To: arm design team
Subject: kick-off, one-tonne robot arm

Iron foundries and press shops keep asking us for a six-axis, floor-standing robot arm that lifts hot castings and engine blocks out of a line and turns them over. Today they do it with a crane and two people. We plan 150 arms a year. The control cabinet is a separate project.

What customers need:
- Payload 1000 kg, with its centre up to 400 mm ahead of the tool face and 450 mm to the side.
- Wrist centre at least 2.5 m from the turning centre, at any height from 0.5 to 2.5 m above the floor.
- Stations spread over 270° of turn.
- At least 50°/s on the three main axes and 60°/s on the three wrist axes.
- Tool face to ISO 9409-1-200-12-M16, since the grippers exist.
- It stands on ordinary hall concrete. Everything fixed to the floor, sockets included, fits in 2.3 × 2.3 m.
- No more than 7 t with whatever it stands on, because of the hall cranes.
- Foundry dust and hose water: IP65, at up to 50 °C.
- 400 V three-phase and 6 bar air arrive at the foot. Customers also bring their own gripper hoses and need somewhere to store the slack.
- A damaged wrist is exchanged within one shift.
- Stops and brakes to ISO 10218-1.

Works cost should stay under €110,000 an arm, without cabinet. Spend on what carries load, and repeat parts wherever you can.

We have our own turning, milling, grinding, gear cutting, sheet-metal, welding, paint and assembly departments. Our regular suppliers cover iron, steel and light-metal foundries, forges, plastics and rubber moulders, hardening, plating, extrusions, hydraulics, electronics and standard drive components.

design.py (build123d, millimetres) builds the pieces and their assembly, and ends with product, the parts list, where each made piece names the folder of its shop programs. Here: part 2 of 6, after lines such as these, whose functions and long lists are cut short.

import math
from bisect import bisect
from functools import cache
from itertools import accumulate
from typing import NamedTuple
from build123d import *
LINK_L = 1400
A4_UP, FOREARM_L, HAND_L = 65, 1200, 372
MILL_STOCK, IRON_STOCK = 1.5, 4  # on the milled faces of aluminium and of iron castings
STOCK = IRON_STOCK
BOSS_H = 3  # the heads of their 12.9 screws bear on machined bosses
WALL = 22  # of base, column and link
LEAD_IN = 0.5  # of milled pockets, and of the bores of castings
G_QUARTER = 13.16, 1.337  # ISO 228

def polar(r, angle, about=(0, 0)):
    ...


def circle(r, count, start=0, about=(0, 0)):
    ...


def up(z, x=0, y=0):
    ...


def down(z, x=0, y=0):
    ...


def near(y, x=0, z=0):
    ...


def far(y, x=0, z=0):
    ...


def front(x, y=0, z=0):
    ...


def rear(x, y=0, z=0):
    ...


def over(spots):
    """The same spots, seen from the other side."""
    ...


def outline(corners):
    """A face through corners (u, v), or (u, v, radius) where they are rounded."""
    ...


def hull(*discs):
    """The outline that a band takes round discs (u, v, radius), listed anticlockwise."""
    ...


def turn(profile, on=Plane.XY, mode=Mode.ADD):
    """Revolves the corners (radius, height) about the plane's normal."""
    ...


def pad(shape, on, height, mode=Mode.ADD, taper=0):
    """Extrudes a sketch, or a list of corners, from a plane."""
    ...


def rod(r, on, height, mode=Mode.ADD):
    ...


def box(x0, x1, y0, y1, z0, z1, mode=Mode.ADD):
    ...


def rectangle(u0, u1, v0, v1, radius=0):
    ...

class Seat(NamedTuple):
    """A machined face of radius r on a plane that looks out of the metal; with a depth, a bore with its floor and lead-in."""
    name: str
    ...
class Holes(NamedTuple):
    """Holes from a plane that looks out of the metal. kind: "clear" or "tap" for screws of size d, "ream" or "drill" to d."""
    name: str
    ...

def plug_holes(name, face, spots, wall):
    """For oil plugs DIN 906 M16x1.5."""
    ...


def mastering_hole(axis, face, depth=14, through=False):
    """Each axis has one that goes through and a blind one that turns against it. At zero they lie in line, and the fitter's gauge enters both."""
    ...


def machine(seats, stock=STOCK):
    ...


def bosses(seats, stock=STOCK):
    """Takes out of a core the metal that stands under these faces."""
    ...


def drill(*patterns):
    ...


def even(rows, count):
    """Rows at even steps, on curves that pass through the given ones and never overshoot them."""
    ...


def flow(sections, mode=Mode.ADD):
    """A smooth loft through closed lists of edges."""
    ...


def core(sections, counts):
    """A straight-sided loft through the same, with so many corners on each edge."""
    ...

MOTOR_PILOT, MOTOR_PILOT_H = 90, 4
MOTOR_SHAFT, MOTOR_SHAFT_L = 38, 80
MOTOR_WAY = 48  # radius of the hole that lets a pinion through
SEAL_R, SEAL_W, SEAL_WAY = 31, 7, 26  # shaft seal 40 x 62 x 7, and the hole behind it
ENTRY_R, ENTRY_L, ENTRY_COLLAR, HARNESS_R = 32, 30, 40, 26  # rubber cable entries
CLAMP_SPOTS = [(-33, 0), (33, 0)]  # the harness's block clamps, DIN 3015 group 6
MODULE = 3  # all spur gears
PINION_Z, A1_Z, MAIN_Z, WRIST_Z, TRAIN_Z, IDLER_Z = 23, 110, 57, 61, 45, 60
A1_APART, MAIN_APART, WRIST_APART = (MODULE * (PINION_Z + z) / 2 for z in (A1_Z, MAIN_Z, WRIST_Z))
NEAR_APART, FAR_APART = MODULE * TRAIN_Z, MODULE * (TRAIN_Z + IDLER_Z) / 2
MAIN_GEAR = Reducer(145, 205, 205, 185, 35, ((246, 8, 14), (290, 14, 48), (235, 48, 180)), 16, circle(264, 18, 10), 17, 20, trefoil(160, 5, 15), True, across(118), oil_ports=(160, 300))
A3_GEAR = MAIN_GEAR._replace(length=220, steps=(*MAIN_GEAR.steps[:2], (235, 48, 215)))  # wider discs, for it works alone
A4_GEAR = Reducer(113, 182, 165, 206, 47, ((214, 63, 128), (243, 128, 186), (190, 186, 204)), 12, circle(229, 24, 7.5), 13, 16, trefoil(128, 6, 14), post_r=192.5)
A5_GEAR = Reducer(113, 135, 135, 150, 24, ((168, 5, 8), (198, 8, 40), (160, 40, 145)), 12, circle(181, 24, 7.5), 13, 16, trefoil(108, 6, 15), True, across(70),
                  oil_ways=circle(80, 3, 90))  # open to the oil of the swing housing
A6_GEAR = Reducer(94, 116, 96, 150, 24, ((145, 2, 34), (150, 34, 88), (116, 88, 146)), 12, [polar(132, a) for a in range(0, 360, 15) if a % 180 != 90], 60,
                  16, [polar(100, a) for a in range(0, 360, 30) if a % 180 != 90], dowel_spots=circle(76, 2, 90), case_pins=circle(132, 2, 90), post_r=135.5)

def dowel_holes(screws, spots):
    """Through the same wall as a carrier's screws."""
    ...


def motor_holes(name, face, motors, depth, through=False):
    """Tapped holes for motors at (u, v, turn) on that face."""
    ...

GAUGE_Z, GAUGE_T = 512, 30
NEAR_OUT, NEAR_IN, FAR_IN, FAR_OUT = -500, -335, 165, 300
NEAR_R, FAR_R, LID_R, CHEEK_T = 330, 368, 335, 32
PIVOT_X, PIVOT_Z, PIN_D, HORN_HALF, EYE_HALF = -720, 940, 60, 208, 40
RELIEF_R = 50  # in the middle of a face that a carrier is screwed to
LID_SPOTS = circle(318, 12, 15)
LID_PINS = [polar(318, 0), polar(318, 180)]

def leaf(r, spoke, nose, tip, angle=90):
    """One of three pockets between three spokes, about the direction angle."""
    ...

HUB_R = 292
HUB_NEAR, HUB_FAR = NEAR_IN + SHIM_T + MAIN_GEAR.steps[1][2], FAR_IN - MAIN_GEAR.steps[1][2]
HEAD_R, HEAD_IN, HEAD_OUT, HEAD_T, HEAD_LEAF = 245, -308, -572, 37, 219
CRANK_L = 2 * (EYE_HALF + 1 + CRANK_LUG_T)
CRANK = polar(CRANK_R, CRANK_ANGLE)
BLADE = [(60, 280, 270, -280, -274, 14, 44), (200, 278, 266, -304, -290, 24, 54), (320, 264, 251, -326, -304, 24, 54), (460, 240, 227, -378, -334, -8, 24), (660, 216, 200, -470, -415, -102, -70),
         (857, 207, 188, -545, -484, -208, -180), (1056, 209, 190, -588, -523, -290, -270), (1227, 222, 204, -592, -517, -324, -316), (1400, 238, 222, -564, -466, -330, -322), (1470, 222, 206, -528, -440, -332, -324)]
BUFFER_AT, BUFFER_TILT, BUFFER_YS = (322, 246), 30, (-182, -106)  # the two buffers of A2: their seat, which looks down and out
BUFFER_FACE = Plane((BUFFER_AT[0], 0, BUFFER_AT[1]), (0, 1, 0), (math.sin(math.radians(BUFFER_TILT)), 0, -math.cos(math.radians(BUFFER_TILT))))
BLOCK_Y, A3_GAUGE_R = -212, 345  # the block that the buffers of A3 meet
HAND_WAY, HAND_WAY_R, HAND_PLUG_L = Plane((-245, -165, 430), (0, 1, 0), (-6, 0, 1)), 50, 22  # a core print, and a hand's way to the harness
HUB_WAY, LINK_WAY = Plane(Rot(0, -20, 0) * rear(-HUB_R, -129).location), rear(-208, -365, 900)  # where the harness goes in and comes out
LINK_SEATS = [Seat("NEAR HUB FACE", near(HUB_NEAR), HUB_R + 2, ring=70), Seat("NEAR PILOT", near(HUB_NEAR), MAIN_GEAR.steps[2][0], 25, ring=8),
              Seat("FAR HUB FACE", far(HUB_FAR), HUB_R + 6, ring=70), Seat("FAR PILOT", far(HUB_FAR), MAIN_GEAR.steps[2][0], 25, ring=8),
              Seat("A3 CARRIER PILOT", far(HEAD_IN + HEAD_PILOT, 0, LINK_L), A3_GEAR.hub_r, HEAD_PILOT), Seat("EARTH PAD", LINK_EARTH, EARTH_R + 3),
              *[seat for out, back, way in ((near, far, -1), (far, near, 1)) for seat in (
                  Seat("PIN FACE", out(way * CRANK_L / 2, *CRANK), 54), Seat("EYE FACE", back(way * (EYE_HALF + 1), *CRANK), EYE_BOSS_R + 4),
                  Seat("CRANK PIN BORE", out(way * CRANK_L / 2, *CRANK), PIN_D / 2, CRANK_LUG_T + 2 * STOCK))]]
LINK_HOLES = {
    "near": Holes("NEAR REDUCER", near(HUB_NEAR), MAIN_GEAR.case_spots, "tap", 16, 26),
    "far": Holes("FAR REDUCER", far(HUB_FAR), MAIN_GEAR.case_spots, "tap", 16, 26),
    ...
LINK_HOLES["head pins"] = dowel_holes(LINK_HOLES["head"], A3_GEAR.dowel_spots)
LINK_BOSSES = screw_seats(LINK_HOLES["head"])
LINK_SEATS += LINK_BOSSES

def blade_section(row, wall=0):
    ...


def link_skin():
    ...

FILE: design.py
@cache
def link_room():
    with BuildPart() as room:
        core([blade_section(row, WALL - 3) for row in even(BLADE, 14)[:13]], (5, 2, 5, 2))
        rod(HEAD_LEAF + 22, near(HEAD_IN + 50, 0, LINK_L), 400, Mode.SUBTRACT)
        rod(A3_GEAR.steps[1][0] + 24, near(HEAD_IN + 50, 0, LINK_L), 62, Mode.SUBTRACT)
        turn([(0, -5), (RELIEF_R, -5), (RELIEF_R, 3), (20, 3), (16, 210), (0, 210)], near(HEAD_IN, 0, LINK_L))  # the pilot of A3 is no deeper than the stock, so it is cast solid
        pad(rectangle(-62, 40, LINK_L - 364, LINK_L - 326, 10), near(-236), 115)
        pad(rectangle(BUFFER_YS[0] - 14, BUFFER_YS[1] + 14, -64, -24, 12), BUFFER_FACE.offset(-42), -85)
        for side, face in ((near, HUB_NEAR), (far, HUB_FAR)):
            rod(HUB_R + 2, side(face).offset(-46), 60, Mode.SUBTRACT)
        rod(HUB_R + WALL, near(HUB_NEAR + 20), 90, Mode.SUBTRACT)  # ties the near wall to the hub
        pilot = MAIN_GEAR.steps[2][0]
        turn([(0, HUB_NEAR - 5), (pilot - STOCK, HUB_NEAR - 5), (pilot - STOCK, HUB_NEAR + 22), (pilot + 3, HUB_NEAR + 22), (pilot + 3, HUB_NEAR + 46), (HUB_R - WALL, HUB_NEAR + 70),
              (HUB_R - WALL, HUB_FAR - 70), (pilot + 3, HUB_FAR - 46), (pilot + 3, HUB_FAR - 22), (pilot - STOCK, HUB_FAR - 22), (pilot - STOCK, HUB_FAR + 5), (0, HUB_FAR + 5)], far(0))
        for angle in (90, 210, 330):
            pad(leaf(HEAD_LEAF, 20, 130, 10, angle), near(HEAD_IN - HEAD_T, 0, LINK_L), 280)
        bosses(LINK_BOSSES)
        rod(PIN_D / 2 - STOCK, far(-CRANK_L / 2 - 10, *CRANK), CRANK_L + 20)
        rod(HAND_WAY_R, HAND_WAY.offset(-45), 60)
        for way in (HUB_WAY, LINK_WAY):
            rod(ENTRY_R, way.offset(-45), 60)
    return room.part


def make_link_arm():
    with BuildPart() as link:
        add(link_skin())
        add(link_room(), mode=Mode.SUBTRACT)
        machine(LINK_SEATS)
        drill(*LINK_HOLES.values())
    return link.part


# ---------------------------------------------------------------- arm: origin on A3
ARM_R, ARM_WALL, ARM_REAR, ARM_FRONT, ARM_PILOT = 248, 18, -300, 440, 200
MOTOR_PLATE_T = 20
BOSS_R, BOSS_FACE, BOSS_FLOOR = 290, HEAD_IN + A3_GEAR.steps[1][2], HEAD_IN + A3_GEAR.length + 5
GAUGE_LUG = far(BLOCK_Y + 8 + GAUGE_T, 0, -A3_GAUGE_R)  # guides the mastering gauge
WRIST_LINES = {"A4": polar(WRIST_APART, 69), "A5": polar(WRIST_APART, 0), "A6": polar(WRIST_APART, -69)}  # y, z of the connecting shafts from the axis of A4
WRIST_MOTORS = {"A4": (*WRIST_LINES["A4"], 45), "A5": (WRIST_APART + NEAR_APART, 0, 45), "A6": (*WRIST_LINES["A6"], 0)}
LOBES = [(WRIST_MOTORS["A5"][0], 0, 130), (28, 108, 141), (28, -108, 141)]  # the rear face: y, z, radius
ARM_PLATE_SPOTS = [(198, 161), (198, -161), (-97, 0), (-58, 196), (-82, -165), (318, -98), (318, 98)]
ARM_PLATE_PINS = [(-97, 40), (240, -139)]
PAIR = [(MAIN_APART, 0, 0), (*polar(MAIN_APART, 198), 18)]  # x, z and turn of the two motors of A2, and of A3
PAIR_FACE, PAIR_FLOOR = 410, 322
PAIR_SEAT = PAIR_FACE - MOTOR_PLATE_T
PAIR_SPOTS = [(-52, 108), (32, 119), (-10, -136), (62, -122), polar(70, 0, PAIR[0]), polar(70, 198, PAIR[1])]
PAIR_PINS = [(-12, 122), (26, -134)]
POST_XS, POST_TOP, POST_YS = (-245, 410), 372, (-22, 22)
ARC_R, ARC_FROM, ARC_TO, ARC_Y, ARC_W = 360, -13, 42, -232, 50
ARC_ENDS = [Plane((u, ARC_Y, v), (0, 1, 0), (-way * v, 0, way * u)) for way, (u, v) in ((-1, polar(ARC_R, ARC_FROM)), (1, polar(ARC_R, ARC_TO)))]
SHIELD_Y, SHIELD_Z, SHIELD_XS = 330, 187, (-120, 50, 220)
AIR_PORT = far(240, 345, 205)  # purge air goes into the arm
SADDLE = Plane(Rot(0, 45, 0) * rear(-BOSS_R - 28, -160).location)  # the clamp at the end of the harness's loop
ARM_SEATS = [Seat("A3 REDUCER FACE", near(BOSS_FACE), BOSS_R + 4, ring=70), Seat("A3 REDUCER PILOT", near(BOSS_FACE), A3_GEAR.steps[2][0], 25, ring=8), Seat("SEAL SEAT", near(BOSS_FLOOR), SEAL_R, SEAL_W + 1, ring=8),
             Seat("MOTOR PLATE FACE", far(PAIR_SEAT), 252), Seat("SEAL SEAT", far(PAIR_FLOOR), SEAL_R, SEAL_W + 1, ring=8),
             Seat("WRIST FACE", front(ARM_FRONT, 0, A4_UP), ARM_R + 6, ring=60), Seat("WRIST PILOT", front(ARM_FRONT, 0, A4_UP), ARM_PILOT, 14, ring=8), Seat("REAR FACE", rear(ARM_REAR, 110, A4_UP), 300)]
WRIST_SPOTS = [spot for k, spot in enumerate(A4_GEAR.case_spots) if k % 3]  # the others hold the reducer while the wrist is off
WRIST_PINS = circle(229, 2)  # keep the pinion shafts in line with the motors
ARM_HOLES = {
    "case": Holes("A3 REDUCER", near(BOSS_FACE), A3_GEAR.case_spots, "tap", 16, 26),
    "pair": Holes("MOTOR PLATE", far(PAIR_SEAT), over(PAIR_SPOTS), "tap", 8, 16),
    "pair pins": Holes("MOTOR PLATE DOWELS", far(PAIR_SEAT), over(PAIR_PINS), "ream", 10, 16),
    "wrist": Holes("WRIST", front(ARM_FRONT, 0, A4_UP), WRIST_SPOTS, "tap", 12, 27),
    "wrist pins": Holes("WRIST DOWELS", front(ARM_FRONT, 0, A4_UP), WRIST_PINS, "ream", 10, 16),
    "zero": mastering_hole("A3", GAUGE_LUG, GAUGE_T, True),
    "rear": Holes("WRIST MOTOR PLATE", rear(ARM_REAR, 0, A4_UP), over(ARM_PLATE_SPOTS), "tap", 8, 16),
    "rear pins": Holes("WRIST MOTOR PLATE DOWELS", rear(ARM_REAR, 0, A4_UP), over(ARM_PLATE_PINS), "ream", 10, 16),
    "posts": Holes("HOSE BOX", up(POST_TOP), [(x, y) for x in POST_XS for y in POST_YS], "tap", 12, 24),
    "shield": Holes("SHIELD", far(SHIELD_Y, 0, SHIELD_Z), [(x, 0) for x in SHIELD_XS], "tap", 8, 16),
    "fill": plug_holes("OIL FILLER", up(133), [(32, PAIR_FLOOR + 23)], 25),
    "drain": plug_holes("OIL DRAIN", down(-166), [(-32, -PAIR_FLOOR - 23)], 25),
    "air": Holes("PURGE AIR", AIR_PORT, [(0, 0)], "tap", G_QUARTER[0], 12, pitch=G_QUARTER[1], port=52),
    "saddle": Holes("CABLE CLAMP", SADDLE, CLAMP_SPOTS, "tap", 6, 13),
    "low stop": Holes("A3 BUFFER", ARC_ENDS[0], [(0, 0)], "tap", 12, 24),
    "high stop": Holes("A3 BUFFER", ARC_ENDS[1], [(0, 0)], "tap", 12, 24),
}


def pair_outline(grow=0):
    """Round the two motors of A2 or A3."""
    corners = [[(*polar(138 + 1.4 * grow, m[2] + a, m), 22) for a in angles] for m, angles in zip(PAIR, ((-45, 45), (135, 225)))]
    return outline([*corners[0], (-12, 152 + grow, 300), *corners[1], (14, -168 - grow, 300)])


def pair_chamber():
    """Room for a wheel and its two pinions."""
    with BuildSketch(mode=Mode.PRIVATE) as shape:
        Circle(100)
        with Locations([m[:2] for m in PAIR]):
            Circle(50)
        fillet([v for v in shape.vertices() if abs(math.hypot(v.X, v.Y) - 100) < 0.1], 20)
    return shape.sketch


def arm_section(x, inset=0):
    """Three lobes round the wrist motors at the rear, a circle in front."""
    t, edges = (x - ARM_REAR) / (ARM_FRONT - ARM_REAR), []
    discs = [(y * (1 - t), A4_UP + z * (1 - t), r + (ARM_R - r) * t - inset) for y, z, r in LOBES]
    turns = [math.degrees(math.atan2(b[1] - a[1], b[0] - a[0]) - math.acos((a[2] - b[2]) / math.dist(a[:2], b[:2]))) for a, b in zip(LOBES, LOBES[1:] + LOBES[:1])]
    for k, (disc, after) in enumerate(zip(discs, discs[1:] + discs[:1])):
        span = (turns[k] - turns[k - 1]) % 360 - 12
        edges.append(Edge.make_three_point_arc(*[(x, *polar(disc[2], turns[k - 1] + 6 + span * s, disc)) for s in (0, 0.5, 1)]))
        ends = polar(disc[2], turns[k] - 6, disc), polar(after[2], turns[k] + 6, after)
        crown = polar(math.dist(*ends) / 2 * math.tan(math.radians(3)), turns[k], [(a + b) / 2 for a, b in zip(*ends)])
        edges.append(Edge.make_three_point_arc(*[(x, *p) for p in (ends[0], crown, ends[1])]))
    return edges


@cache
def arm_skin():
    with BuildPart() as arm:
        flow([arm_section(ARM_REAR - IRON_STOCK), arm_section(ARM_FRONT + IRON_STOCK)])
        turn([(0, BOSS_FACE - IRON_STOCK), (BOSS_R, BOSS_FACE - IRON_STOCK), (BOSS_R, BOSS_FLOOR + ARM_WALL, 30), (0, BOSS_FLOOR + ARM_WALL)], far(0))
        pad([(-100, 0), (ARC_R - 30, -95, 20), (ARC_R - 30, A4_UP + 135, 20), (200, A4_UP + 205, 20), (-100, A4_UP + 175)], near(-60), 144)  # clears the link's stop block by 8
        pad(pair_outline(), near(PAIR_SEAT + IRON_STOCK), PAIR_SEAT - 60)
        rim = [(BOSS_R - 20, ARC_Y + 12), (ARC_R - ARC_W / 2, ARC_Y + 12), (ARC_R - ARC_W / 2, ARC_Y - ARC_W / 2, 8), (ARC_R + ARC_W / 2, ARC_Y - ARC_W / 2, 8), (ARC_R + ARC_W / 2, ARC_Y + ARC_W / 2, 8), (BOSS_R - 20, ARC_Y + 80)]
        revolve(Rot(0, -ARC_TO, 0) * outline(rim), Axis.Y, ARC_TO - ARC_FROM)  # carries the buffers of A3
        for x in POST_XS:
            pad(rectangle(x - 24, x + 24, POST_YS[0] - 20, POST_YS[1] + 20, 18), up(POST_TOP - 110), 110)
        pad(rectangle(330, ARM_FRONT - 8, -132, -20, 8), down(A4_UP + ARM_R - 12), 50)  # a flat beside the front post
        for x in SHIELD_XS:
            rod(15, near(SHIELD_Y, x, SHIELD_Z), 130)
        rod(13, AIR_PORT, -40)
        pad(rectangle(-46, 46, -18, 18, 6), SADDLE, -46)
        pad(hull((0, 0, 27), (0, BOSS_R - A3_GAUGE_R - 30, 58)), GAUGE_LUG, -GAUGE_T)
    return arm.part


@cache
def arm_room():
    with BuildPart() as room:
        flow([arm_section(ARM_REAR + 26, ARM_WALL), arm_section(ARM_FRONT - 39, ARM_WALL)])
        pad(pair_outline(-ARM_WALL), near(PAIR_FLOOR - WALL), PAIR_FLOOR - 130)
        rod(BOSS_R - 4, near(BOSS_FLOOR + ARM_WALL), 200, Mode.SUBTRACT)
        pad(pair_outline(-4), near(PAIR_SEAT), PAIR_SEAT - PAIR_FLOOR + WALL, Mode.SUBTRACT)
        pad(hull(*[(y, z, r - 32) for y, z, r in LOBES]), front(ARM_REAR - 5, 0, A4_UP), 40)
        rod(ARM_PILOT - IRON_STOCK, front(ARM_FRONT - 50, 0, A4_UP), 55)
        pilot = A3_GEAR.steps[2][0]
        turn([(0, BOSS_FACE - 5), (pilot - IRON_STOCK, BOSS_FACE - 5), (pilot - IRON_STOCK, BOSS_FACE + 22), (pilot + 3, BOSS_FACE + 22), (pilot + 3, BOSS_FACE + 42), (BOSS_R - ARM_WALL - 2, BOSS_FACE + 66), (BOSS_R - ARM_WALL - 2, BOSS_FLOOR, 16),
              (SEAL_WAY, BOSS_FLOOR), (SEAL_WAY, BOSS_FLOOR + 40), (0, BOSS_FLOOR + 40)], far(0))
        pad(pair_chamber(), near(PAIR_SEAT + 5), PAIR_SEAT + 5 - PAIR_FLOOR)
        pad(pair_outline(-ARM_WALL - 4), near(PAIR_SEAT - 26), PAIR_SEAT - 26 - PAIR_FLOOR)
        rod(SEAL_WAY, far(PAIR_FLOOR + 1), -41)
    return room.part


def make_arm():
    with BuildPart() as arm:
        add(arm_skin())
        add(arm_room(), mode=Mode.SUBTRACT)
        machine(ARM_SEATS, IRON_STOCK)
        drill(*ARM_HOLES.values())
    return arm.part


# ---------------------------------------------------------------- the A2 gear housing and the motor plates
HOUSING_T = 16
HOUSING_SEATS = [Seat("JOINT FACE", near(FAR_OUT), LID_R + 4), Seat("MOTOR PLATE FACE", far(PAIR_SEAT), 252)]
HOUSING_HOLES = {"cheek": Holes("CHEEK", far(FAR_OUT + HOUSING_T), LID_SPOTS, "clear", 10, HOUSING_T), "cheek pins": Holes("CHEEK DOWELS", far(FAR_OUT + HOUSING_T), LID_PINS, "ream", 10, HOUSING_T, through=True),
                 "pair": ARM_HOLES["pair"], "pair pins": ARM_HOLES["pair pins"], "oil": plug_holes("OIL FILLER AND DRAIN", far(FAR_OUT + HOUSING_T), circle(286, 2, 90), HOUSING_T)}


def gear_housing_skin():
    with BuildPart() as housing:
        turn([(0, -MILL_STOCK), (LID_R, -MILL_STOCK), (LID_R - 1, HOUSING_T, 3), (0, HOUSING_T)], far(FAR_OUT))
        pad(pair_outline(), near(PAIR_SEAT + MILL_STOCK), PAIR_SEAT - FAR_OUT - 5, taper=-1.5)
    return housing.part


def gear_housing_room():
    with BuildPart() as room:
        pad(pair_chamber(), near(PAIR_SEAT + 5), PAIR_SEAT - FAR_OUT + 10)
        pad(pair_outline(-ARM_WALL), near(PAIR_SEAT - 26), PAIR_SEAT - FAR_OUT - 21)
    return room.part


def make_gear_housing():
    with BuildPart() as housing:
        add(gear_housing_skin())
        add(gear_housing_room(), mode=Mode.SUBTRACT)
        machine(HOUSING_SEATS, MILL_STOCK)
        drill(*HOUSING_HOLES.values())
    return housing.part


class Pocket(NamedTuple):
    """A milled round pocket, with a lead-in."""
    name: str
    face: Plane
    r: float
    depth: float
    lead: float = LEAD_IN


def sink(pockets):
    for p in pockets:
        mouth = [(p.r, -p.lead), (p.r + p.lead + 1, 1)] if p.lead else [(p.r, 1)]
        turn([(0, -p.depth), (p.r, -p.depth), *mouth, (0, 1)], p.face, Mode.SUBTRACT)


def blind_seat(name, face, r, depth, shoulder):
    """For a bearing: its floor is relieved inside the shoulder, so that only the outer ring bears."""
    return [Pocket(name, face, r, depth), Pocket("RELIEF", face.offset(-depth), r - shoulder, 1, 0)]


class Groove(NamedTuple):
    """For an O-ring of 3 mm cord in a flat face, which squeezes it by 23%."""
    name: str
    face: Plane
    inner: float
    outer: float
    depth: float = 2.3


def motor_seats(motors):
    return [Pocket("MOTOR PILOT", up(MOTOR_PLATE_T, u, v), MOTOR_PILOT + 0.05, MOTOR_PILOT_H + 1) for u, v, _ in motors]


PAIR_ON_PLATE = [(u, -v, -a) for u, v, a in PAIR]  # both plates lie with the motors' side up
PAIR_WAYS = [(u, v, MOTOR_WAY) for u, v, _ in PAIR_ON_PLATE]
PAIR_POCKETS = [*motor_seats(PAIR_ON_PLATE), *blind_seat("BEARING SEAT", down(0), 26, 15, 3)]
PAIR_HOLES = {"motors": motor_holes("MOTORS", up(MOTOR_PLATE_T), PAIR_ON_PLATE, MOTOR_PLATE_T, True),
              "rim": Holes("FIXING SCREWS", up(MOTOR_PLATE_T), over(PAIR_SPOTS[:4]), "clear", 8, MOTOR_PLATE_T, 9),
              "hidden": Holes("SCREWS UNDER THE MOTORS", up(MOTOR_PLATE_T - MOTOR_PILOT_H - 1), over(PAIR_SPOTS[4:]), "clear", 8, MOTOR_PLATE_T - MOTOR_PILOT_H - 1, 9),
              "pins": Holes("DOWELS", up(MOTOR_PLATE_T), over(PAIR_PINS), "ream", 10, MOTOR_PLATE_T, through=True)}
WRIST_ON_PLATE = [(u, -v, -a) for u, v, a in WRIST_MOTORS.values()]
TRANSFER_R, TRANSFER_H, TRANSFER_WALL, TRANSFER_RIM = 75, 69, 7, 13  # the oil case round the two gears in front of the A5 motor
TRANSFER_SPOTS = [*[polar(TRANSFER_R + 13, a, WRIST_LINES["A5"]) for a in (90, 150, 210, 270)], *[polar(TRANSFER_R + 13, a, WRIST_MOTORS["A5"]) for a in (-90, -30, 30, 90)]]
WRIST_WAYS = [(u, v, r) for (u, v, _), r in zip(WRIST_ON_PLATE, (MOTOR_WAY, TRANSFER_R - 1, MOTOR_WAY))]
WRIST_POCKETS = [*motor_seats(WRIST_ON_PLATE), *blind_seat("BEARING SEAT", down(0, *WRIST_LINES["A5"]), 17.5, 10, 2)]
WRIST_PLATE_HOLES = {"motors": motor_holes("MOTORS", up(MOTOR_PLATE_T), WRIST_ON_PLATE, MOTOR_PLATE_T, True),
                     "rim": Holes("FIXING SCREWS", up(MOTOR_PLATE_T), over(ARM_PLATE_SPOTS), "clear", 8, MOTOR_PLATE_T, 9),
                     "pins": Holes("DOWELS", up(MOTOR_PLATE_T), over(ARM_PLATE_PINS), "ream", 10, MOTOR_PLATE_T, through=True),
                     "case": Holes("TRANSFER CASE", down(0), TRANSFER_SPOTS, "tap", 6, 9), "oil": plug_holes("OIL PLUG", up(MOTOR_PLATE_T), [(150, -58)], MOTOR_PLATE_T)}
TRANSFER_SEATS = [Seat("JOINT FACE", down(0, WRIST_APART + NEAR_APART / 2), 170)]
TRANSFER_POCKETS = [Pocket(name, up(TRANSFER_H, *WRIST_LINES["A5"]), r, depth) for name, r, depth in (("SHAFT WAY", 26, 13), ("SEAL SEAT", SEAL_R, SEAL_W + 1))]
TRANSFER_HOLES = Holes("CASE SCREWS", up(TRANSFER_RIM), TRANSFER_SPOTS, "clear", 6, TRANSFER_RIM)


def plate_blank(shape, ways):
    """A plate's outline with round openings (u, v, radius)."""
    with BuildSketch(mode=Mode.PRIVATE) as blank:
        add(shape if not isinstance(shape, list) else outline(shape))
        for u, v, r in ways:
            with Locations((u, v)):
                Circle(r, mode=Mode.SUBTRACT)
    return blank.sketch


def motor_plate_blank():
    return plate_blank(Rot(180, 0, 0) * pair_outline(), PAIR_WAYS)


def wrist_motor_plate_blank():
    return plate_blank(hull(*LOBES), WRIST_WAYS)


def make_motor_plate():
    with BuildPart() as plate:
        pad(motor_plate_blank(), up(0), MOTOR_PLATE_T)
        sink(PAIR_POCKETS)
        drill(*PAIR_HOLES.values())
    return plate.part

def make_wrist_motor_plate():
    with BuildPart() as plate:
        pad(wrist_motor_plate_blank(), up(0), MOTOR_PLATE_T)
        sink(WRIST_POCKETS)
        drill(*WRIST_PLATE_HOLES.values())
    return plate.part


def transfer_outline(grow):
    return hull(*[(y, z, TRANSFER_R + grow) for y, z, *_ in (WRIST_MOTORS["A5"], WRIST_LINES["A5"])])


def transfer_case_skin():
    with BuildPart() as case:
        pad(transfer_outline(20), up(-MILL_STOCK), TRANSFER_RIM + MILL_STOCK, taper=2)
        pad(transfer_outline(TRANSFER_WALL), up(0), TRANSFER_H, taper=2)
        fillet(case.edges().group_by(Axis.Z)[-1], 10)
    return case.part


def transfer_case_room():
    with BuildPart() as room:
        pad(transfer_outline(0), up(-MILL_STOCK - 1), TRANSFER_H - TRANSFER_WALL + MILL_STOCK + 1, taper=2)
        fillet(room.edges().group_by(Axis.Z)[-1], 4)
        turn([(0, -5), (SEAL_R + 6, -5), (SEAL_R + 12, 1), (0, 1)], up(TRANSFER_H - TRANSFER_WALL, *WRIST_LINES["A5"]), Mode.SUBTRACT)
    return room.part


def make_transfer_case():
    with BuildPart() as case:
        add(transfer_case_skin())
        add(transfer_case_room(), mode=Mode.SUBTRACT)
        machine(TRANSFER_SEATS, MILL_STOCK)
        sink(TRANSFER_POCKETS)
        drill(TRANSFER_HOLES)
    return case.part


# ---------------------------------------------------------------- wrist: origin where A4, A5 and A6 meet
FORK_REAR = -483  # the face of the A4 carrier
INPUT_FRONT, INPUT_REAR = FORK_REAR - A4_GEAR.steps[1][2], ARM_FRONT - FOREARM_L
INPUT_WALL, INPUT_END, INPUT_R, INPUT_BORE, INPUT_LID_T = -712, -856, 192, 170, 25  # the gear chamber
INPUT_LID_SPOTS, INPUT_LID_PINS = circle(181, 8, 22.5), circle(181, 2)
INPUT_FLOOR = INPUT_FRONT - 23  # behind the reducer
WHEEL_WAY = Pocket("WAY FOR THE A4 WHEEL", front(INPUT_FLOOR), MODULE * (WRIST_Z + 2) / 2 + 1, INPUT_FLOOR - INPUT_WALL + 1)  # the housing goes on over the wheel
OIL_RETURNS = Holes("OIL RETURNS", front(INPUT_FLOOR), circle(155, 6, 30), "drill", 9, INPUT_FLOOR - INPUT_WALL, through=True)  # from there into the gear chamber
INPUT_SEATS = [Seat("REDUCER FACE", front(INPUT_FRONT), ARM_R + 2, ring=68), Seat("REDUCER PILOT", front(INPUT_FRONT), A4_GEAR.steps[2][0], INPUT_FRONT - INPUT_FLOOR, ring=8), Seat("LID FACE", rear(INPUT_END), INPUT_R + 4, ring=30),
               *[Seat("BEARING SEAT", rear(INPUT_WALL, *line), 26, 15) for line in WRIST_LINES.values()]]
INPUT_HOLES = {"wrist": Holes("WRIST SCREWS", front(INPUT_FRONT), WRIST_SPOTS, "clear", 12, INPUT_FRONT - INPUT_REAR),
               "case": Holes("A4 REDUCER", front(INPUT_FRONT), A4_GEAR.case_spots[::3], "tap", 12, 24),
               "lid": Holes("LID", rear(INPUT_END), INPUT_LID_SPOTS, "tap", 8, 18),
               "lid pins": Holes("LID DOWELS", rear(INPUT_END), INPUT_LID_PINS, "ream", 10, 16), "wrist pins": Holes("WRIST DOWELS", rear(INPUT_REAR), WRIST_PINS, "ream", 10, 18),
               "fill": plug_holes("OIL FILLER", up(ARM_R), [(INPUT_WALL - 12, 0)], 46), "drain": plug_holes("OIL DRAIN", down(-ARM_R), [(INPUT_WALL - 12, 0)], 46)}
SPIGOT_R, SPIGOT_END = ARM_PILOT - 0.05, INPUT_REAR - 12
LID_POCKETS = [*[Pocket("BEARING SEAT", up(INPUT_LID_T, *line), 40, 18) for line in WRIST_LINES.values()], *[Pocket("SEAL SEAT", up(INPUT_LID_T - 18, *line), SEAL_R, SEAL_W + 0.5) for line in WRIST_LINES.values()],
               *blind_seat("CENTRE BEARING SEAT", up(INPUT_LID_T), 26, 15, 3)]
LID_HOLES = Holes("LID SCREWS", down(0), INPUT_LID_SPOTS, "clear", 8, INPUT_LID_T)
LID_DOWELS = Holes("DOWELS", up(INPUT_LID_T), INPUT_LID_PINS, "ream", 10, 18)


def input_housing_skin():
    with BuildPart() as housing:
        turn([(0, INPUT_END - IRON_STOCK), (INPUT_R - 1.5, INPUT_END - IRON_STOCK), (INPUT_R + 1, SPIGOT_END), (SPIGOT_R + IRON_STOCK, SPIGOT_END), (SPIGOT_R + IRON_STOCK, INPUT_REAR - IRON_STOCK), (ARM_R, INPUT_REAR - IRON_STOCK),
              (ARM_R - 2, INPUT_FRONT + IRON_STOCK), (0, INPUT_FRONT + IRON_STOCK)], front(0))
    return housing.part


def input_housing_room():
    pilot, way = A4_GEAR.steps[2][0] - IRON_STOCK, WHEEL_WAY.r - IRON_STOCK
    with BuildPart() as room:
        turn([(0, INPUT_END - 5), (INPUT_BORE, INPUT_END - 5), (INPUT_BORE, INPUT_REAR + 14), (INPUT_BORE + 34, INPUT_REAR + 24, 8), (INPUT_BORE + 34, INPUT_WALL, 8), (way, INPUT_WALL),
              (way, INPUT_FLOOR), (pilot, INPUT_FLOOR), (pilot, INPUT_FRONT + 5), (0, INPUT_FRONT + 5)], front(0))
        for line in WRIST_LINES.values():
            rod(26 - IRON_STOCK, front(INPUT_WALL - 1, *line), 17)
    return room.part


def make_input_housing():
    with BuildPart() as housing:
        add(input_housing_skin())
        add(input_housing_room(), mode=Mode.SUBTRACT)
        machine(INPUT_SEATS, IRON_STOCK)
        sink([WHEEL_WAY])
        turn([(SPIGOT_R - LEAD_IN, SPIGOT_END), (SPIGOT_R, SPIGOT_END + LEAD_IN), (SPIGOT_R, INPUT_REAR), (ARM_R + 4, INPUT_REAR), (ARM_R + 4, SPIGOT_END)], front(0), Mode.SUBTRACT)
        drill(OIL_RETURNS, *INPUT_HOLES.values())
    return housing.part


def make_input_lid():
    with BuildPart() as lid:
        rod(INPUT_R - 1, up(0), INPUT_LID_T)
        sink(LID_POCKETS)
        drill(LID_HOLES, LID_DOWELS)
    return lid.part


BALL_R, BALL_Y, BALL_FACE = 227, 141, 215
NOSE_R, NOSE_X, TRUNNION_R, TRUNNION_Y = 152, 250, 96, -112
ROOT_R, ROOT_NECK = 214, 196
SLIM_R, SLIM_IN, SLIM_FLOOR, SLIM_OUT, SLIM_DOME = 105, -118, -140, -205, 66  # the fork's near arm
STOUT_R, STOUT_IN, STOUT_FLOOR, STOUT_OUT, STOUT_DOME = 192, 255, 280, 340, 46  # and its far arm
STOUT_FACE_R, STOUT_WAIST, STOUT_TAIL = 178, 118, -412
A5_CROSS, A6_CROSS = -2 * FAR_APART, -2 * NEAR_APART  # the cross shafts behind the wrist centre
BIG_SEAT_R, BIG_W, A5_INNER = 65, 31, 110  # bearing 6312
SNAP_R, SNAP_T, SNAP_DEEP = 69.85, 2.8, 6.9  # the snap ring of a 6312 NR, which lies in a counterbore
KEEPER_X, KEEPER_T, KEEPER_SPOTS = A5_CROSS + 14, 4, [polar(80, a) for a in (-70, 0, 70)]
PILOT_X, PILOT_R, PILOT_W = -256, 21, 12  # bearing 6004 at the tip of the A6 shaft
SHIM_RING_T = 1  # DIN 988, picked in steps of 0.1 to set each mitre gear's mounting distance and the A6 shaft's end float
SLEEVE_R, SLEEVE_FLANGE_R, SLEEVE_FLANGE_T, SLEEVE_END = 50, 75, 14, -62
SLEEVE_SPOTS = circle(63, 4, 45)
NOTCH = [(-212, 45), (-232, 84), (-388, 200), (-392, 230)]  # the swing housing's way between the arms
SLIM_BEVEL = 8  # on the near arm's inner edge, which the nose passes
NOTCH_SLOPE, WRIST_STOP_AT = math.degrees(math.atan2(NOTCH[2][1] - NOTCH[1][1], NOTCH[2][0] - NOTCH[1][0])), 36  # the buffers of A5 stand so far up the slope
WRIST_STOPS = [Plane((x, 0, way * z), (0, 1, 0), (NOTCH[2][1] - NOTCH[1][1], 0, way * (NOTCH[1][0] - NOTCH[2][0]))) for x, z in [polar(WRIST_STOP_AT, NOTCH_SLOPE, NOTCH[1])] for way in (1, -1)]
SLIM_SPOTS = [*[(x, z) for x in (A6_CROSS + 45, -45) for z in (-95, 95)], *[polar(95, a) for a in (-35, 35)], *[polar(95, 180 + a, (A6_CROSS, 0)) for a in (-35, 35)]]
STOUT_SPOTS = [*[polar(160, a) for a in (-90, -30, 30, 90)], *[(x, z) for x in (-225, -330) for z in (-106, 106)]]
SLIM_PINS, STOUT_PINS = [(-95, -95), (A6_CROSS + 95, 95)], [(160, 0), (-280, -106)]  # the covers carry the ends of idler pins and stub shaft, so they are pinned
IDLER_SHANK, IDLER_COLLAR, IDLER_TIP, IDLER_L = 36, 46, 25, 82  # the idler pins
IDLER_FACES = [near(SLIM_FLOOR, -NEAR_APART), far(STOUT_FLOOR, -FAR_APART)]
STUB_SEAT_R, STUB_SEAT_W = 40, 18  # bearing 6208 of the A5 stub shaft
A5_GAUGE_R, A5_GAUGE_Y = 207, STOUT_IN - 3  # an ear under the far arm guides the mastering gauge
FORK_BOSSES = [Seat("KEEPER FACE", far(STOUT_FLOOR, KEEPER_X), 90, ring=42), Seat("CARRIER SCREW FACE", far(STOUT_FLOOR), 124, ring=92),
               *[Seat("SLEEVE FACE", near(SLIM_FLOOR, x), SLEEVE_FLANGE_R + 3, ring=36) for x in (0, A6_CROSS)], *[Seat("IDLER PIN FACE", face, IDLER_COLLAR / 2 + 3) for face in IDLER_FACES]]
FORK_BORES = [Seat("CARRIER PILOT", rear(FORK_REAR - 6), A4_GEAR.hub_r, 6, ring=120), Seat("SNAP RING SEAT", rear(FORK_REAR), SNAP_R + 0.65, SNAP_DEEP, ring=12),
              Seat("TUBE BEARING SEAT", rear(FORK_REAR + SNAP_DEEP), BIG_SEAT_R, 40, ring=8), Seat("SNAP RING SEAT", far(STOUT_FLOOR, A5_CROSS), SNAP_R + 0.65, SNAP_DEEP, ring=12),
              Seat("STUB BEARING SEAT", far(STOUT_FLOOR), STUB_SEAT_R, STUB_SEAT_W, ring=8), *[Seat("IDLER PIN BORE", face, IDLER_SHANK / 2, 24) for face in IDLER_FACES],
              Seat("SLEEVE BORE", near(SLIM_FLOOR), SLEEVE_R, SLIM_IN - SLIM_FLOOR + 1, ring=8), Seat("SLEEVE BORE", near(SLIM_FLOOR, A6_CROSS), SLEEVE_R, -38 - SLIM_FLOOR, ring=8)]
PILOT_SEAT, CARRIER_FACE = Seat("PILOT BEARING SEAT", rear(PILOT_X), PILOT_R, PILOT_W + SHIM_RING_T, ring=8), Seat("A5 CARRIER FACE", near(STOUT_IN), A5_GEAR.hub_r + 8)
CROSS_BORE = Seat("CROSS SHAFT BORE", far(STOUT_FLOOR - SNAP_DEEP, A5_CROSS), BIG_SEAT_R, STOUT_FLOOR - A5_INNER, ring=8)
FORK_SEATS = [Seat("NEAR COVER FACE", near(SLIM_OUT, A6_CROSS / 2), 246), Seat("FAR COVER FACE", far(STOUT_OUT, -115), 325), CARRIER_FACE, *FORK_BOSSES, *FORK_BORES, PILOT_SEAT, CROSS_BORE]
FORK_HOLES = {
    "carrier": Holes("A4 CARRIER", rear(FORK_REAR), A4_GEAR.carrier_spots, "tap", 16, 27),
    "a5": Holes("A5 CARRIER", far(STOUT_FLOOR), over(A5_GEAR.carrier_spots), "clear", 16, STOUT_FLOOR - STOUT_IN),
    "sleeves": Holes("BEARING SLEEVES", near(SLIM_FLOOR), [(x + u, v) for x in (0, A6_CROSS) for u, v in SLEEVE_SPOTS], "tap", 8, 13),
    "keepers": Holes("BEARING KEEPER", far(STOUT_FLOOR, A5_CROSS), KEEPER_SPOTS, "tap", 8, 14),
    "a5 zero": mastering_hole("A5", far(A5_GAUGE_Y + GAUGE_T, 0, -A5_GAUGE_R), GAUGE_T, True),
    "slim": Holes("NEAR COVER", near(SLIM_OUT), SLIM_SPOTS, "tap", 6, 16),
    "stout": Holes("FAR COVER", far(STOUT_OUT), STOUT_SPOTS, "tap", 8, 16),
    "top stop": Holes("A5 BUFFER", WRIST_STOPS[0], [(0, 0)], "tap", 8, 12),
    "low stop": Holes("A5 BUFFER", WRIST_STOPS[1], [(0, 0)], "tap", 8, 12),
    # One plug for each chamber: A4 turns it up to fill and down to drain.
    "root oil": plug_holes("OIL PLUG", down(-ROOT_R), [(-434, 0)], 36),
    "near oil": plug_holes("OIL PLUG", down(-SLIM_R), [(-NEAR_APART, -(SLIM_FLOOR + SLIM_OUT) / 2)], 19),
    "far oil": plug_holes("OIL PLUG", down(-STOUT_R), [(0, -STOUT_IN - 40)], 56),
}
FORK_HOLES["a5 pins"] = dowel_holes(FORK_HOLES["a5"], over(A5_GEAR.dowel_spots))
SLIM_DOWELS, STOUT_DOWELS = Holes("NEAR COVER DOWELS", near(SLIM_OUT), SLIM_PINS, "ream", 10, 16), Holes("FAR COVER DOWELS", far(STOUT_OUT), STOUT_PINS, "ream", 10, 16)


def keyhole(y, r, waist, tail):
    """The far arm's outline: round the A5 reducer, and a band back to its cross shaft."""
    nose, end = polar(r, 92), (tail + 46, waist)
    edges = [Edge.make_three_point_arc((nose[0], y, -nose[1]), (r, y, 0), (nose[0], y, nose[1]))]
    flanks = [Edge.make_bezier(*[(u, y, way * v) for u, v in (nose, (-0.62 * r, nose[1] - 3), (-0.8 * r, waist), (-1.35 * r, waist), end)]) for way in (1, -1)]
    back = Edge.make_bezier(*[(u, y, v) for u, v in (end, (tail - 14, waist), (tail - 2, 0), (tail - 14, -waist), (end[0], -waist))])
    return edges + [flanks[0], back, flanks[1].reversed()]


def stout_chamber(inset=0):
    return hull((0, 0, 136 - inset), (A5_CROSS, 0, 80 - inset)) + hull((-FAR_APART + 20, 0, 99 - inset), (KEEPER_X, 0, 92 - inset))


def stadium(r):
    return hull((0, 0, r), (A6_CROSS, 0, r))


@cache
def fork_skin():
    with BuildPart() as fork:
        turn([(0, FORK_REAR - 6), (ROOT_NECK, FORK_REAR - 6), (ROOT_NECK, -459), (ROOT_R, -459, 4), (ROOT_R, -424, 60), (186, -300, 200), (110, -200), (0, -200)], front(0))
        pad([*NOTCH, (-100, 230), (-100, -230), *over(NOTCH[::-1])], near(230), 460, Mode.SUBTRACT)
        with BuildPart() as arm:
            pad(stadium(SLIM_R), near(SLIM_IN), SLIM_IN - SLIM_OUT + IRON_STOCK)
            chamfer(arm.edges().group_by(Axis.Y)[-1], SLIM_BEVEL)
        pad([(-436, 70), (-330, 84), (-255, 150, 90), (-190, STOUT_IN + 8), (STOUT_TAIL + 8, STOUT_IN + 30), (-436, 175)], up(3 - STOUT_R), 2 * STOUT_R - 6)
        flow([keyhole(STOUT_IN + 3, STOUT_R, STOUT_R - 1, STOUT_TAIL), keyhole(STOUT_IN + 40, STOUT_R, STOUT_R - 6, STOUT_TAIL), keyhole(STOUT_OUT, STOUT_FACE_R, STOUT_WAIST, STOUT_TAIL)])
        extrude(Face(Wire(keyhole(STOUT_OUT, STOUT_FACE_R, STOUT_WAIST, STOUT_TAIL))), IRON_STOCK, (0, 1, 0))
        pad(hull((0, A5_GAUGE_R, 11), (0, STOUT_R - 4, 16)), far(A5_GAUGE_Y), GAUGE_T)
        rod(A5_GEAR.hub_r + 4, far(STOUT_IN - IRON_STOCK), 10)
        rod(BIG_SEAT_R + 14, far(A5_INNER - 30, A5_CROSS), 150)
        turn([(0, 30), (BALL_R - 22, 30), (BALL_R + 6, 100), (BALL_R + 6, BALL_FACE - 15), (A5_GEAR.steps[1][0] + 6, STOUT_IN - IRON_STOCK), (0, STOUT_IN - IRON_STOCK)], far(0), Mode.SUBTRACT)  # room for the swing housing
    return fork.part


@cache
def fork_room():
    with BuildPart() as room:
        turn([(0, FORK_REAR + 39), (ROOT_R - 32, FORK_REAR + 39, 10), (ROOT_R - 28, -402), (160, -312), (118, PILOT_X), (0, PILOT_X)], front(0))
        behind = [(x - 16, z - 22) for x, z in NOTCH[1:3]]
        pad([*behind, (FORK_REAR, 200), (FORK_REAR, -200), *over(behind[::-1])], near(230), 460, Mode.INTERSECT)
        for side, way in ((up, 1), (down, -1)):
            pad([(x, way * y, 10) for x, y in ((-418, 40), (-362, 100), (-276, 166), (-226, STOUT_IN + 3), (-388, STOUT_IN + 3), (-418, 166))], side(way * (BIG_SEAT_R + 20)), STOUT_R - BIG_SEAT_R - 48)
        pad(stadium(SLIM_R + 2), near(SLIM_IN + 2), 150, Mode.SUBTRACT)
        rod(BIG_SEAT_R + 16, far(A5_INNER - 12, A5_CROSS), 150, Mode.SUBTRACT)
        rod(SLEEVE_R + 14, near(SLEEVE_END - 14, A6_CROSS), 100, Mode.SUBTRACT)
        turn([(0, FORK_REAR - 10), (A4_GEAR.hub_r - IRON_STOCK, FORK_REAR - 10), (A4_GEAR.hub_r - IRON_STOCK, FORK_REAR - IRON_STOCK), (0, FORK_REAR - IRON_STOCK)], front(0))
        rod(PILOT_R - IRON_STOCK, front(PILOT_X - 1), PILOT_W + 5)
        turn([(0, 27), (38, 27), (SLEEVE_R - IRON_STOCK, 36), (SLEEVE_R - IRON_STOCK, 7 - SLIM_FLOOR), (0, 7 - SLIM_FLOOR)], near(0, A6_CROSS))
        rod(SLEEVE_R - IRON_STOCK, near(SLIM_IN + 3), 32)
        with BuildPart():
            pad(stout_chamber(), near(STOUT_OUT + 5), STOUT_OUT + 5 - STOUT_FLOOR)
            pad(rectangle(STOUT_TAIL + 30, -30, 34 - STOUT_R, STOUT_R - 34, 40), far(STOUT_FLOOR), 20)
            pad(stadium(SLIM_R - 19), near(SLIM_FLOOR), SLIM_FLOOR - SLIM_OUT + 5)
            bosses(FORK_BOSSES, IRON_STOCK)
        rod(STUB_SEAT_R - IRON_STOCK, far(STOUT_IN - 5), 35)
        cored = BIG_SEAT_R - IRON_STOCK
        rod(cored, front(FORK_REAR - 5), 63)
        turn([(0, STOUT_FLOOR + 5), (cored, STOUT_FLOOR + 5), (cored, A5_INNER - 2), (BIG_SEAT_R + 2, A5_INNER - 6), (BIG_SEAT_R + 2, 52), (48, 34), (0, 34)], far(0, A5_CROSS))
    return room.part


def make_fork():
    with BuildPart() as fork:
        add(fork_skin())
        add(fork_room(), mode=Mode.SUBTRACT)
        machine(FORK_SEATS, IRON_STOCK)
        drill(SLIM_DOWELS, STOUT_DOWELS, *FORK_HOLES.values())
    return fork.part


COVER_WALL, COVER_RIM = 7, 12
SLIM_COVER_HOLES = Holes("COVER SCREWS", near(SLIM_OUT - COVER_RIM), SLIM_SPOTS, "clear", 6, COVER_RIM)
STOUT_COVER_HOLES = Holes("COVER SCREWS", far(STOUT_OUT + COVER_RIM), STOUT_SPOTS, "clear", 8, COVER_RIM)
SLIM_COVER_SEATS, STOUT_COVER_SEATS = [Seat("JOINT FACE", far(SLIM_OUT, A6_CROSS / 2), 246)], [Seat("JOINT FACE", near(STOUT_OUT, -115), 325)]
# Inside the covers, ribbed bosses take the tips of the idler pins, which they also keep in the fork, and the stub shaft's outer bearing
COVER_BOSS, COVER_RIB, STUB_RELIEF_R = 11, 8, 23
SLIM_POCKETS = [Pocket("IDLER PIN SEAT", far(SLIM_OUT, -NEAR_APART), IDLER_TIP / 2, IDLER_L + 1 + SLIM_OUT - SLIM_FLOOR)]
STOUT_POCKETS = [Pocket("IDLER PIN SEAT", near(STOUT_OUT, -FAR_APART), IDLER_TIP / 2, IDLER_L + 1 + STOUT_FLOOR - STOUT_OUT), Pocket("BEARING SEAT", near(STOUT_OUT), 26, 15.2)]
SLIM_COVER_DOWELS, STOUT_COVER_DOWELS = Holes("DOWELS", far(SLIM_OUT), over(SLIM_PINS), "ream", 10, 18), Holes("DOWELS", near(STOUT_OUT), over(STOUT_PINS), "ream", 10, 18)


def ribbed_bosses(pockets, depth):
    """Taken out of a cover's core; each rib lies along the teeth's force."""
    for pocket in pockets:
        rod(pocket.r + COVER_BOSS, pocket.face.offset(MILL_STOCK), -depth, Mode.SUBTRACT)
        pad(rectangle(-COVER_RIB / 2, COVER_RIB / 2, -STOUT_R, STOUT_R), pocket.face.offset(-BOSS_H), -depth, Mode.SUBTRACT)


def scallops(holes, r, tail):
    """Cast recesses for screw heads, open to the rim; the cover's spine runs from x = tail to 0."""
    with BuildPart(mode=Mode.PRIVATE) as recess:
        pad(hull((0, 0, r), (40, 0, r + 14)), up(0), 70, taper=-2)
    add([place * Rot(0, 0, math.degrees(math.atan2(v, u - min(max(u, tail), 0)))) * recess.part for place, (u, v) in zip(holes.places, holes.spots)], mode=Mode.SUBTRACT)


def near_cover_skin():
    with BuildPart() as cover:
        pad(stadium(SLIM_R), near(SLIM_OUT + MILL_STOCK), SLIM_DOME + MILL_STOCK, taper=3)
        fillet(cover.edges().group_by(Axis.Y)[0], SLIM_DOME - 8)
        scallops(SLIM_COVER_HOLES, 6.5, A6_CROSS)
    return cover.part


def near_cover_room():
    with BuildPart() as room:
        pad(stadium(SLIM_R - 22), near(SLIM_OUT + MILL_STOCK + 1), SLIM_DOME - COVER_WALL + MILL_STOCK + 1, taper=3)
        fillet(room.edges().group_by(Axis.Y)[0], SLIM_DOME - 28)
        ribbed_bosses(SLIM_POCKETS, SLIM_DOME)
    return room.part


def far_cover_skin():
    with BuildPart() as cover:
        flow([keyhole(STOUT_OUT + rise, STOUT_FACE_R - inset, STOUT_WAIST - inset, STOUT_TAIL + inset) for rise, inset in ((-MILL_STOCK, 0), (14, 2), (29, 11), (40, 26), (STOUT_DOME, 46))])
        scallops(STOUT_COVER_HOLES, 8, STOUT_TAIL)
    return cover.part


def far_cover_room():
    with BuildPart() as room:
        flow([keyhole(STOUT_OUT + rise, STOUT_FACE_R - inset, STOUT_WAIST - inset + 2, STOUT_TAIL + inset - 8) for rise, inset in ((-MILL_STOCK - 1, 34), (20, 37), (STOUT_DOME - COVER_WALL, 54))])
        ribbed_bosses(STOUT_POCKETS, STOUT_DOME)
        rod(STUB_RELIEF_R, far(STOUT_OUT - MILL_STOCK - 1), STOUT_DOME - COVER_WALL)
    return room.part


def make_near_cover():
    with BuildPart() as cover:
        add(near_cover_skin())
        add(near_cover_room(), mode=Mode.SUBTRACT)
        machine(SLIM_COVER_SEATS, MILL_STOCK)
        sink(SLIM_POCKETS)
        drill(SLIM_COVER_HOLES, SLIM_COVER_DOWELS)
    return cover.part


def make_far_cover():
    with BuildPart() as cover:
        add(far_cover_skin())
        add(far_cover_room(), mode=Mode.SUBTRACT)
        machine(STOUT_COVER_SEATS, MILL_STOCK)
        sink(STOUT_POCKETS)
        drill(STOUT_COVER_HOLES, STOUT_COVER_DOWELS)
    return cover.part


NOSE_BEARING, NOSE_FLOOR = 100, NOSE_X - 64
NOSE_PLUG_X, NOSE_WALL = 203, 24  # fills and drains the A6 reducer, by a cast channel to its open back
SWING_SEATS = [Seat("A5 REDUCER FACE", far(BALL_FACE), BALL_R, ring=75), Seat("A5 REDUCER PILOT", far(BALL_FACE), A5_GEAR.steps[2][0], 25, ring=8),
               Seat("A6 REDUCER FACE", front(NOSE_X), NOSE_R + 4, ring=50), Seat("A6 REDUCER PILOT", front(NOSE_X), A6_GEAR.steps[2][0], 25, ring=8),
               Seat("INPUT BEARING SEAT", front(NOSE_BEARING + 18), 40, 18, ring=8), Seat("SUPPORT BEARING SEAT", near(TRUNNION_Y), 75, 24, ring=20),
               Seat("SEAL SEAT", near(TRUNNION_Y + 24), SLEEVE_R + 10, 13, ring=8)]
SWING_HOLES = {"a5": Holes("A5 REDUCER", far(BALL_FACE), A5_GEAR.case_spots, "tap", 12, 24), "a6": Holes("A6 REDUCER", front(NOSE_X), A6_GEAR.case_spots, "tap", 12, 27),
               "a6 pins": Holes("A6 REDUCER DOWELS", front(NOSE_X), A6_GEAR.case_pins, "ream", 10, 16), "oil": plug_holes("OIL PLUG", down(-BALL_R), [(0, -BALL_Y)], 16),
               "nose oil": plug_holes("NOSE OIL PLUG", down(-NOSE_R), [(NOSE_PLUG_X, 0)], NOSE_WALL), "a5 zero": mastering_hole("A5", far(BALL_FACE, 0, -A5_GAUGE_R))}


@cache
def swing_housing_skin():
    with BuildPart() as housing:
        with Locations(far(BALL_Y)):
            Sphere(BALL_R)
        rod(BALL_R + 5, far(BALL_FACE + IRON_STOCK), BALL_R, Mode.SUBTRACT)
        turn([(0, 0), (84, 0), (104, 110, 120), (NOSE_R, 188, 20), (NOSE_R, NOSE_X + IRON_STOCK), (0, NOSE_X + IRON_STOCK)], front(0))
        turn([(0, 0), (TRUNNION_R + 12, 0), (TRUNNION_R, -TRUNNION_Y, 5), (0, -TRUNNION_Y)], near(0))
    return housing.part


@cache
def swing_housing_room():
    big, small = A5_GEAR.steps[2][0], A6_GEAR.steps[2][0]
    with BuildPart() as room:
        with Locations(far(BALL_Y)):
            Sphere(BALL_R - 15)
        rod(BALL_R, far(BALL_FACE - 35), BALL_R, Mode.SUBTRACT)
        turn([(0, NOSE_BEARING - 10), (56, NOSE_BEARING - 10), (70, 130), (small + 16, NOSE_FLOOR - 14), (small + 16, NOSE_X), (0, NOSE_X)], front(0), Mode.SUBTRACT)
        turn([(0, 95), (big + 3, 95), (big + 3, BALL_FACE - 22), (big - IRON_STOCK, BALL_FACE - 22), (big - IRON_STOCK, BALL_FACE + 5), (0, BALL_FACE + 5)], far(0))
        seal, floor = SLEEVE_R + 10 - IRON_STOCK, -TRUNNION_Y - 24 - 13 + IRON_STOCK
        turn([(0, -10), (68, -10), (68, floor - 16), (SLEEVE_R + 5, floor - 8), (SLEEVE_R + 5, floor), (seal, floor), (seal, -TRUNNION_Y - 24 + IRON_STOCK),
              (75 - IRON_STOCK, -TRUNNION_Y - 24 + IRON_STOCK), (75 - IRON_STOCK, 5 - TRUNNION_Y), (0, 5 - TRUNNION_Y)], near(0))
        turn([(0, 5), (40 - IRON_STOCK, 5), (40 - IRON_STOCK, NOSE_BEARING + 18), (46, NOSE_BEARING + 18), (56, 140), (small + 3, NOSE_FLOOR), (small + 3, NOSE_X - 22), (small - IRON_STOCK, NOSE_X - 22), (small - IRON_STOCK, NOSE_X + 5), (0, NOSE_X + 5)], front(0))
        pad(rectangle(NOSE_FLOOR - 6, NOSE_PLUG_X + 11, -12, 12, 8), up(NOSE_WALL - NOSE_R), 40)
    return room.part


def make_swing_housing():
    with BuildPart() as housing:
        add(swing_housing_skin())
        add(swing_housing_room(), mode=Mode.SUBTRACT)
        machine(SWING_SEATS, IRON_STOCK)
        drill(*SWING_HOLES.values())
    return housing.part


# ---------------------------------------------------------------- turned pieces: a profile is (radius, height) corners, first outside upward, then inside
K5, SLIP = 0.012, 0.04  # on the diameter; K5 under bearings


def shrink(d):
    """The interference of a keyed shrink fit, which slides on at 150 C, under the heat that tempers the gears."""
    return 0.02 if d < 30 else 0.03 if d < 50 else 0.04 if d < 80 else 0.07


def tight(d):
    return d + shrink(d)


def stepped(start, *steps, lead=1):
    """The outside of a shaft, from (diameter, end) steps; each end and each rising shoulder has a lead-in."""
    corners, z = [], start
    for k, (d, end) in enumerate(steps):
        before, after = steps[k - 1][0] if k else 0, steps[k + 1][0] if k + 1 < len(steps) else 0
        low, high = min(lead, max(d - before, 0) / 5), min(lead, max(d - after, 0) / 5)
        corners += [(d / 2 - low, z), (d / 2, z + low)] if low >= 0.3 else [(d / 2, z)]
        corners += [(d / 2, end - high), (d / 2 - high, end)] if high >= 0.3 else [(d / 2, end)]
        z = end
    return corners


def grooved(corners, d, start, width):
    """The same outside with a circlip's groove."""
    k = next(k for k, (_, z) in enumerate(corners) if z > start + width)
    return [*corners[:k], (corners[k][0], start), (d / 2, start), (d / 2, start + width), (corners[k][0], start + width), *corners[k:]]


def bored(start, *steps, lead=LEAD_IN):
    """A bore, from (diameter, end) steps, with a lead-in at each mouth."""
    corners, z = [], start
    for d, end in steps:
        corners += [(d / 2, z), (d / 2, end)]
        z = end
    (r0, z0), (r1, z1) = corners[0], corners[-1]
    return [(r0 + lead, z0), (r0, z0 + lead), *corners[1:-1], (r1, z1 - lead), (r1 + lead, z1)]


class Key(NamedTuple):
    """DIN 6885: width, height, length, and depth in the shaft."""
    w: int
    h: int
    length: int
    depth: float


KEY, SHORT_KEY, LONG_KEY, SMALL_KEY = Key(10, 8, 50, 5), Key(10, 8, 25, 5), Key(10, 8, 125, 5), Key(8, 7, 20, 4)


class Turned(NamedTuple):
    """A turned piece; keys are (key, shaft's diameter, height of its middle), keyway the key that its bore takes."""
    outside: list
    inside: list = []
    keys: tuple = ()
    keyway: Key = None


def key_top(key, d):
    return d / 2 - key.depth + key.h + 0.3


def lathe(shape):
    inside = shape.inside or [(0, shape.outside[0][1]), (0, shape.outside[-1][1])]
    turn(shape.outside + inside[::-1])
    for key, d, z in shape.keys:
        pad(hull((0, (key.length - key.w) / 2, key.w / 2), (0, (key.w - key.length) / 2, key.w / 2)), front(d / 2 - key.depth, 0, z), key.depth + 1, Mode.SUBTRACT)
    if shape.keyway:
        box(0, key_top(shape.keyway, 2 * min(r for r, _ in inside)), -shape.keyway.w / 2 - 0.01, shape.keyway.w / 2 + 0.01, inside[0][1] - 1, inside[-1][1] + 1, Mode.SUBTRACT)


def turned(shape, *holes):
    with BuildPart() as piece:
        lathe(shape)
        if holes:
            drill(*holes)
    return piece.part


def spacer(d, outside, length, keyway=None):
    return Turned(stepped(0, (outside, length), lead=LEAD_IN), bored(0, (d + 0.1, length)), keyway=keyway)


# The gear trains. Heights are those along the axis in the link that carries the shaft.
PINION_W, WHEEL_W, TRAIN_W, PINION_AT, MAIN_INPUT_AT = 44, 36, 30, -76, 60
FIT, SHRUNK_BORE = tight(MOTOR_SHAFT), MOTOR_SHAFT - shrink(MOTOR_SHAFT)
WHEEL_Y = PAIR_FACE + PINION_AT + 4
STATION_STEP, MOTOR_SHOULDER = 45, 2
STATIONS = {axis: INPUT_WALL - 4 - PINION_W - STATION_STEP * k for k, axis in enumerate(WRIST_LINES)}  # where each wrist pinion begins
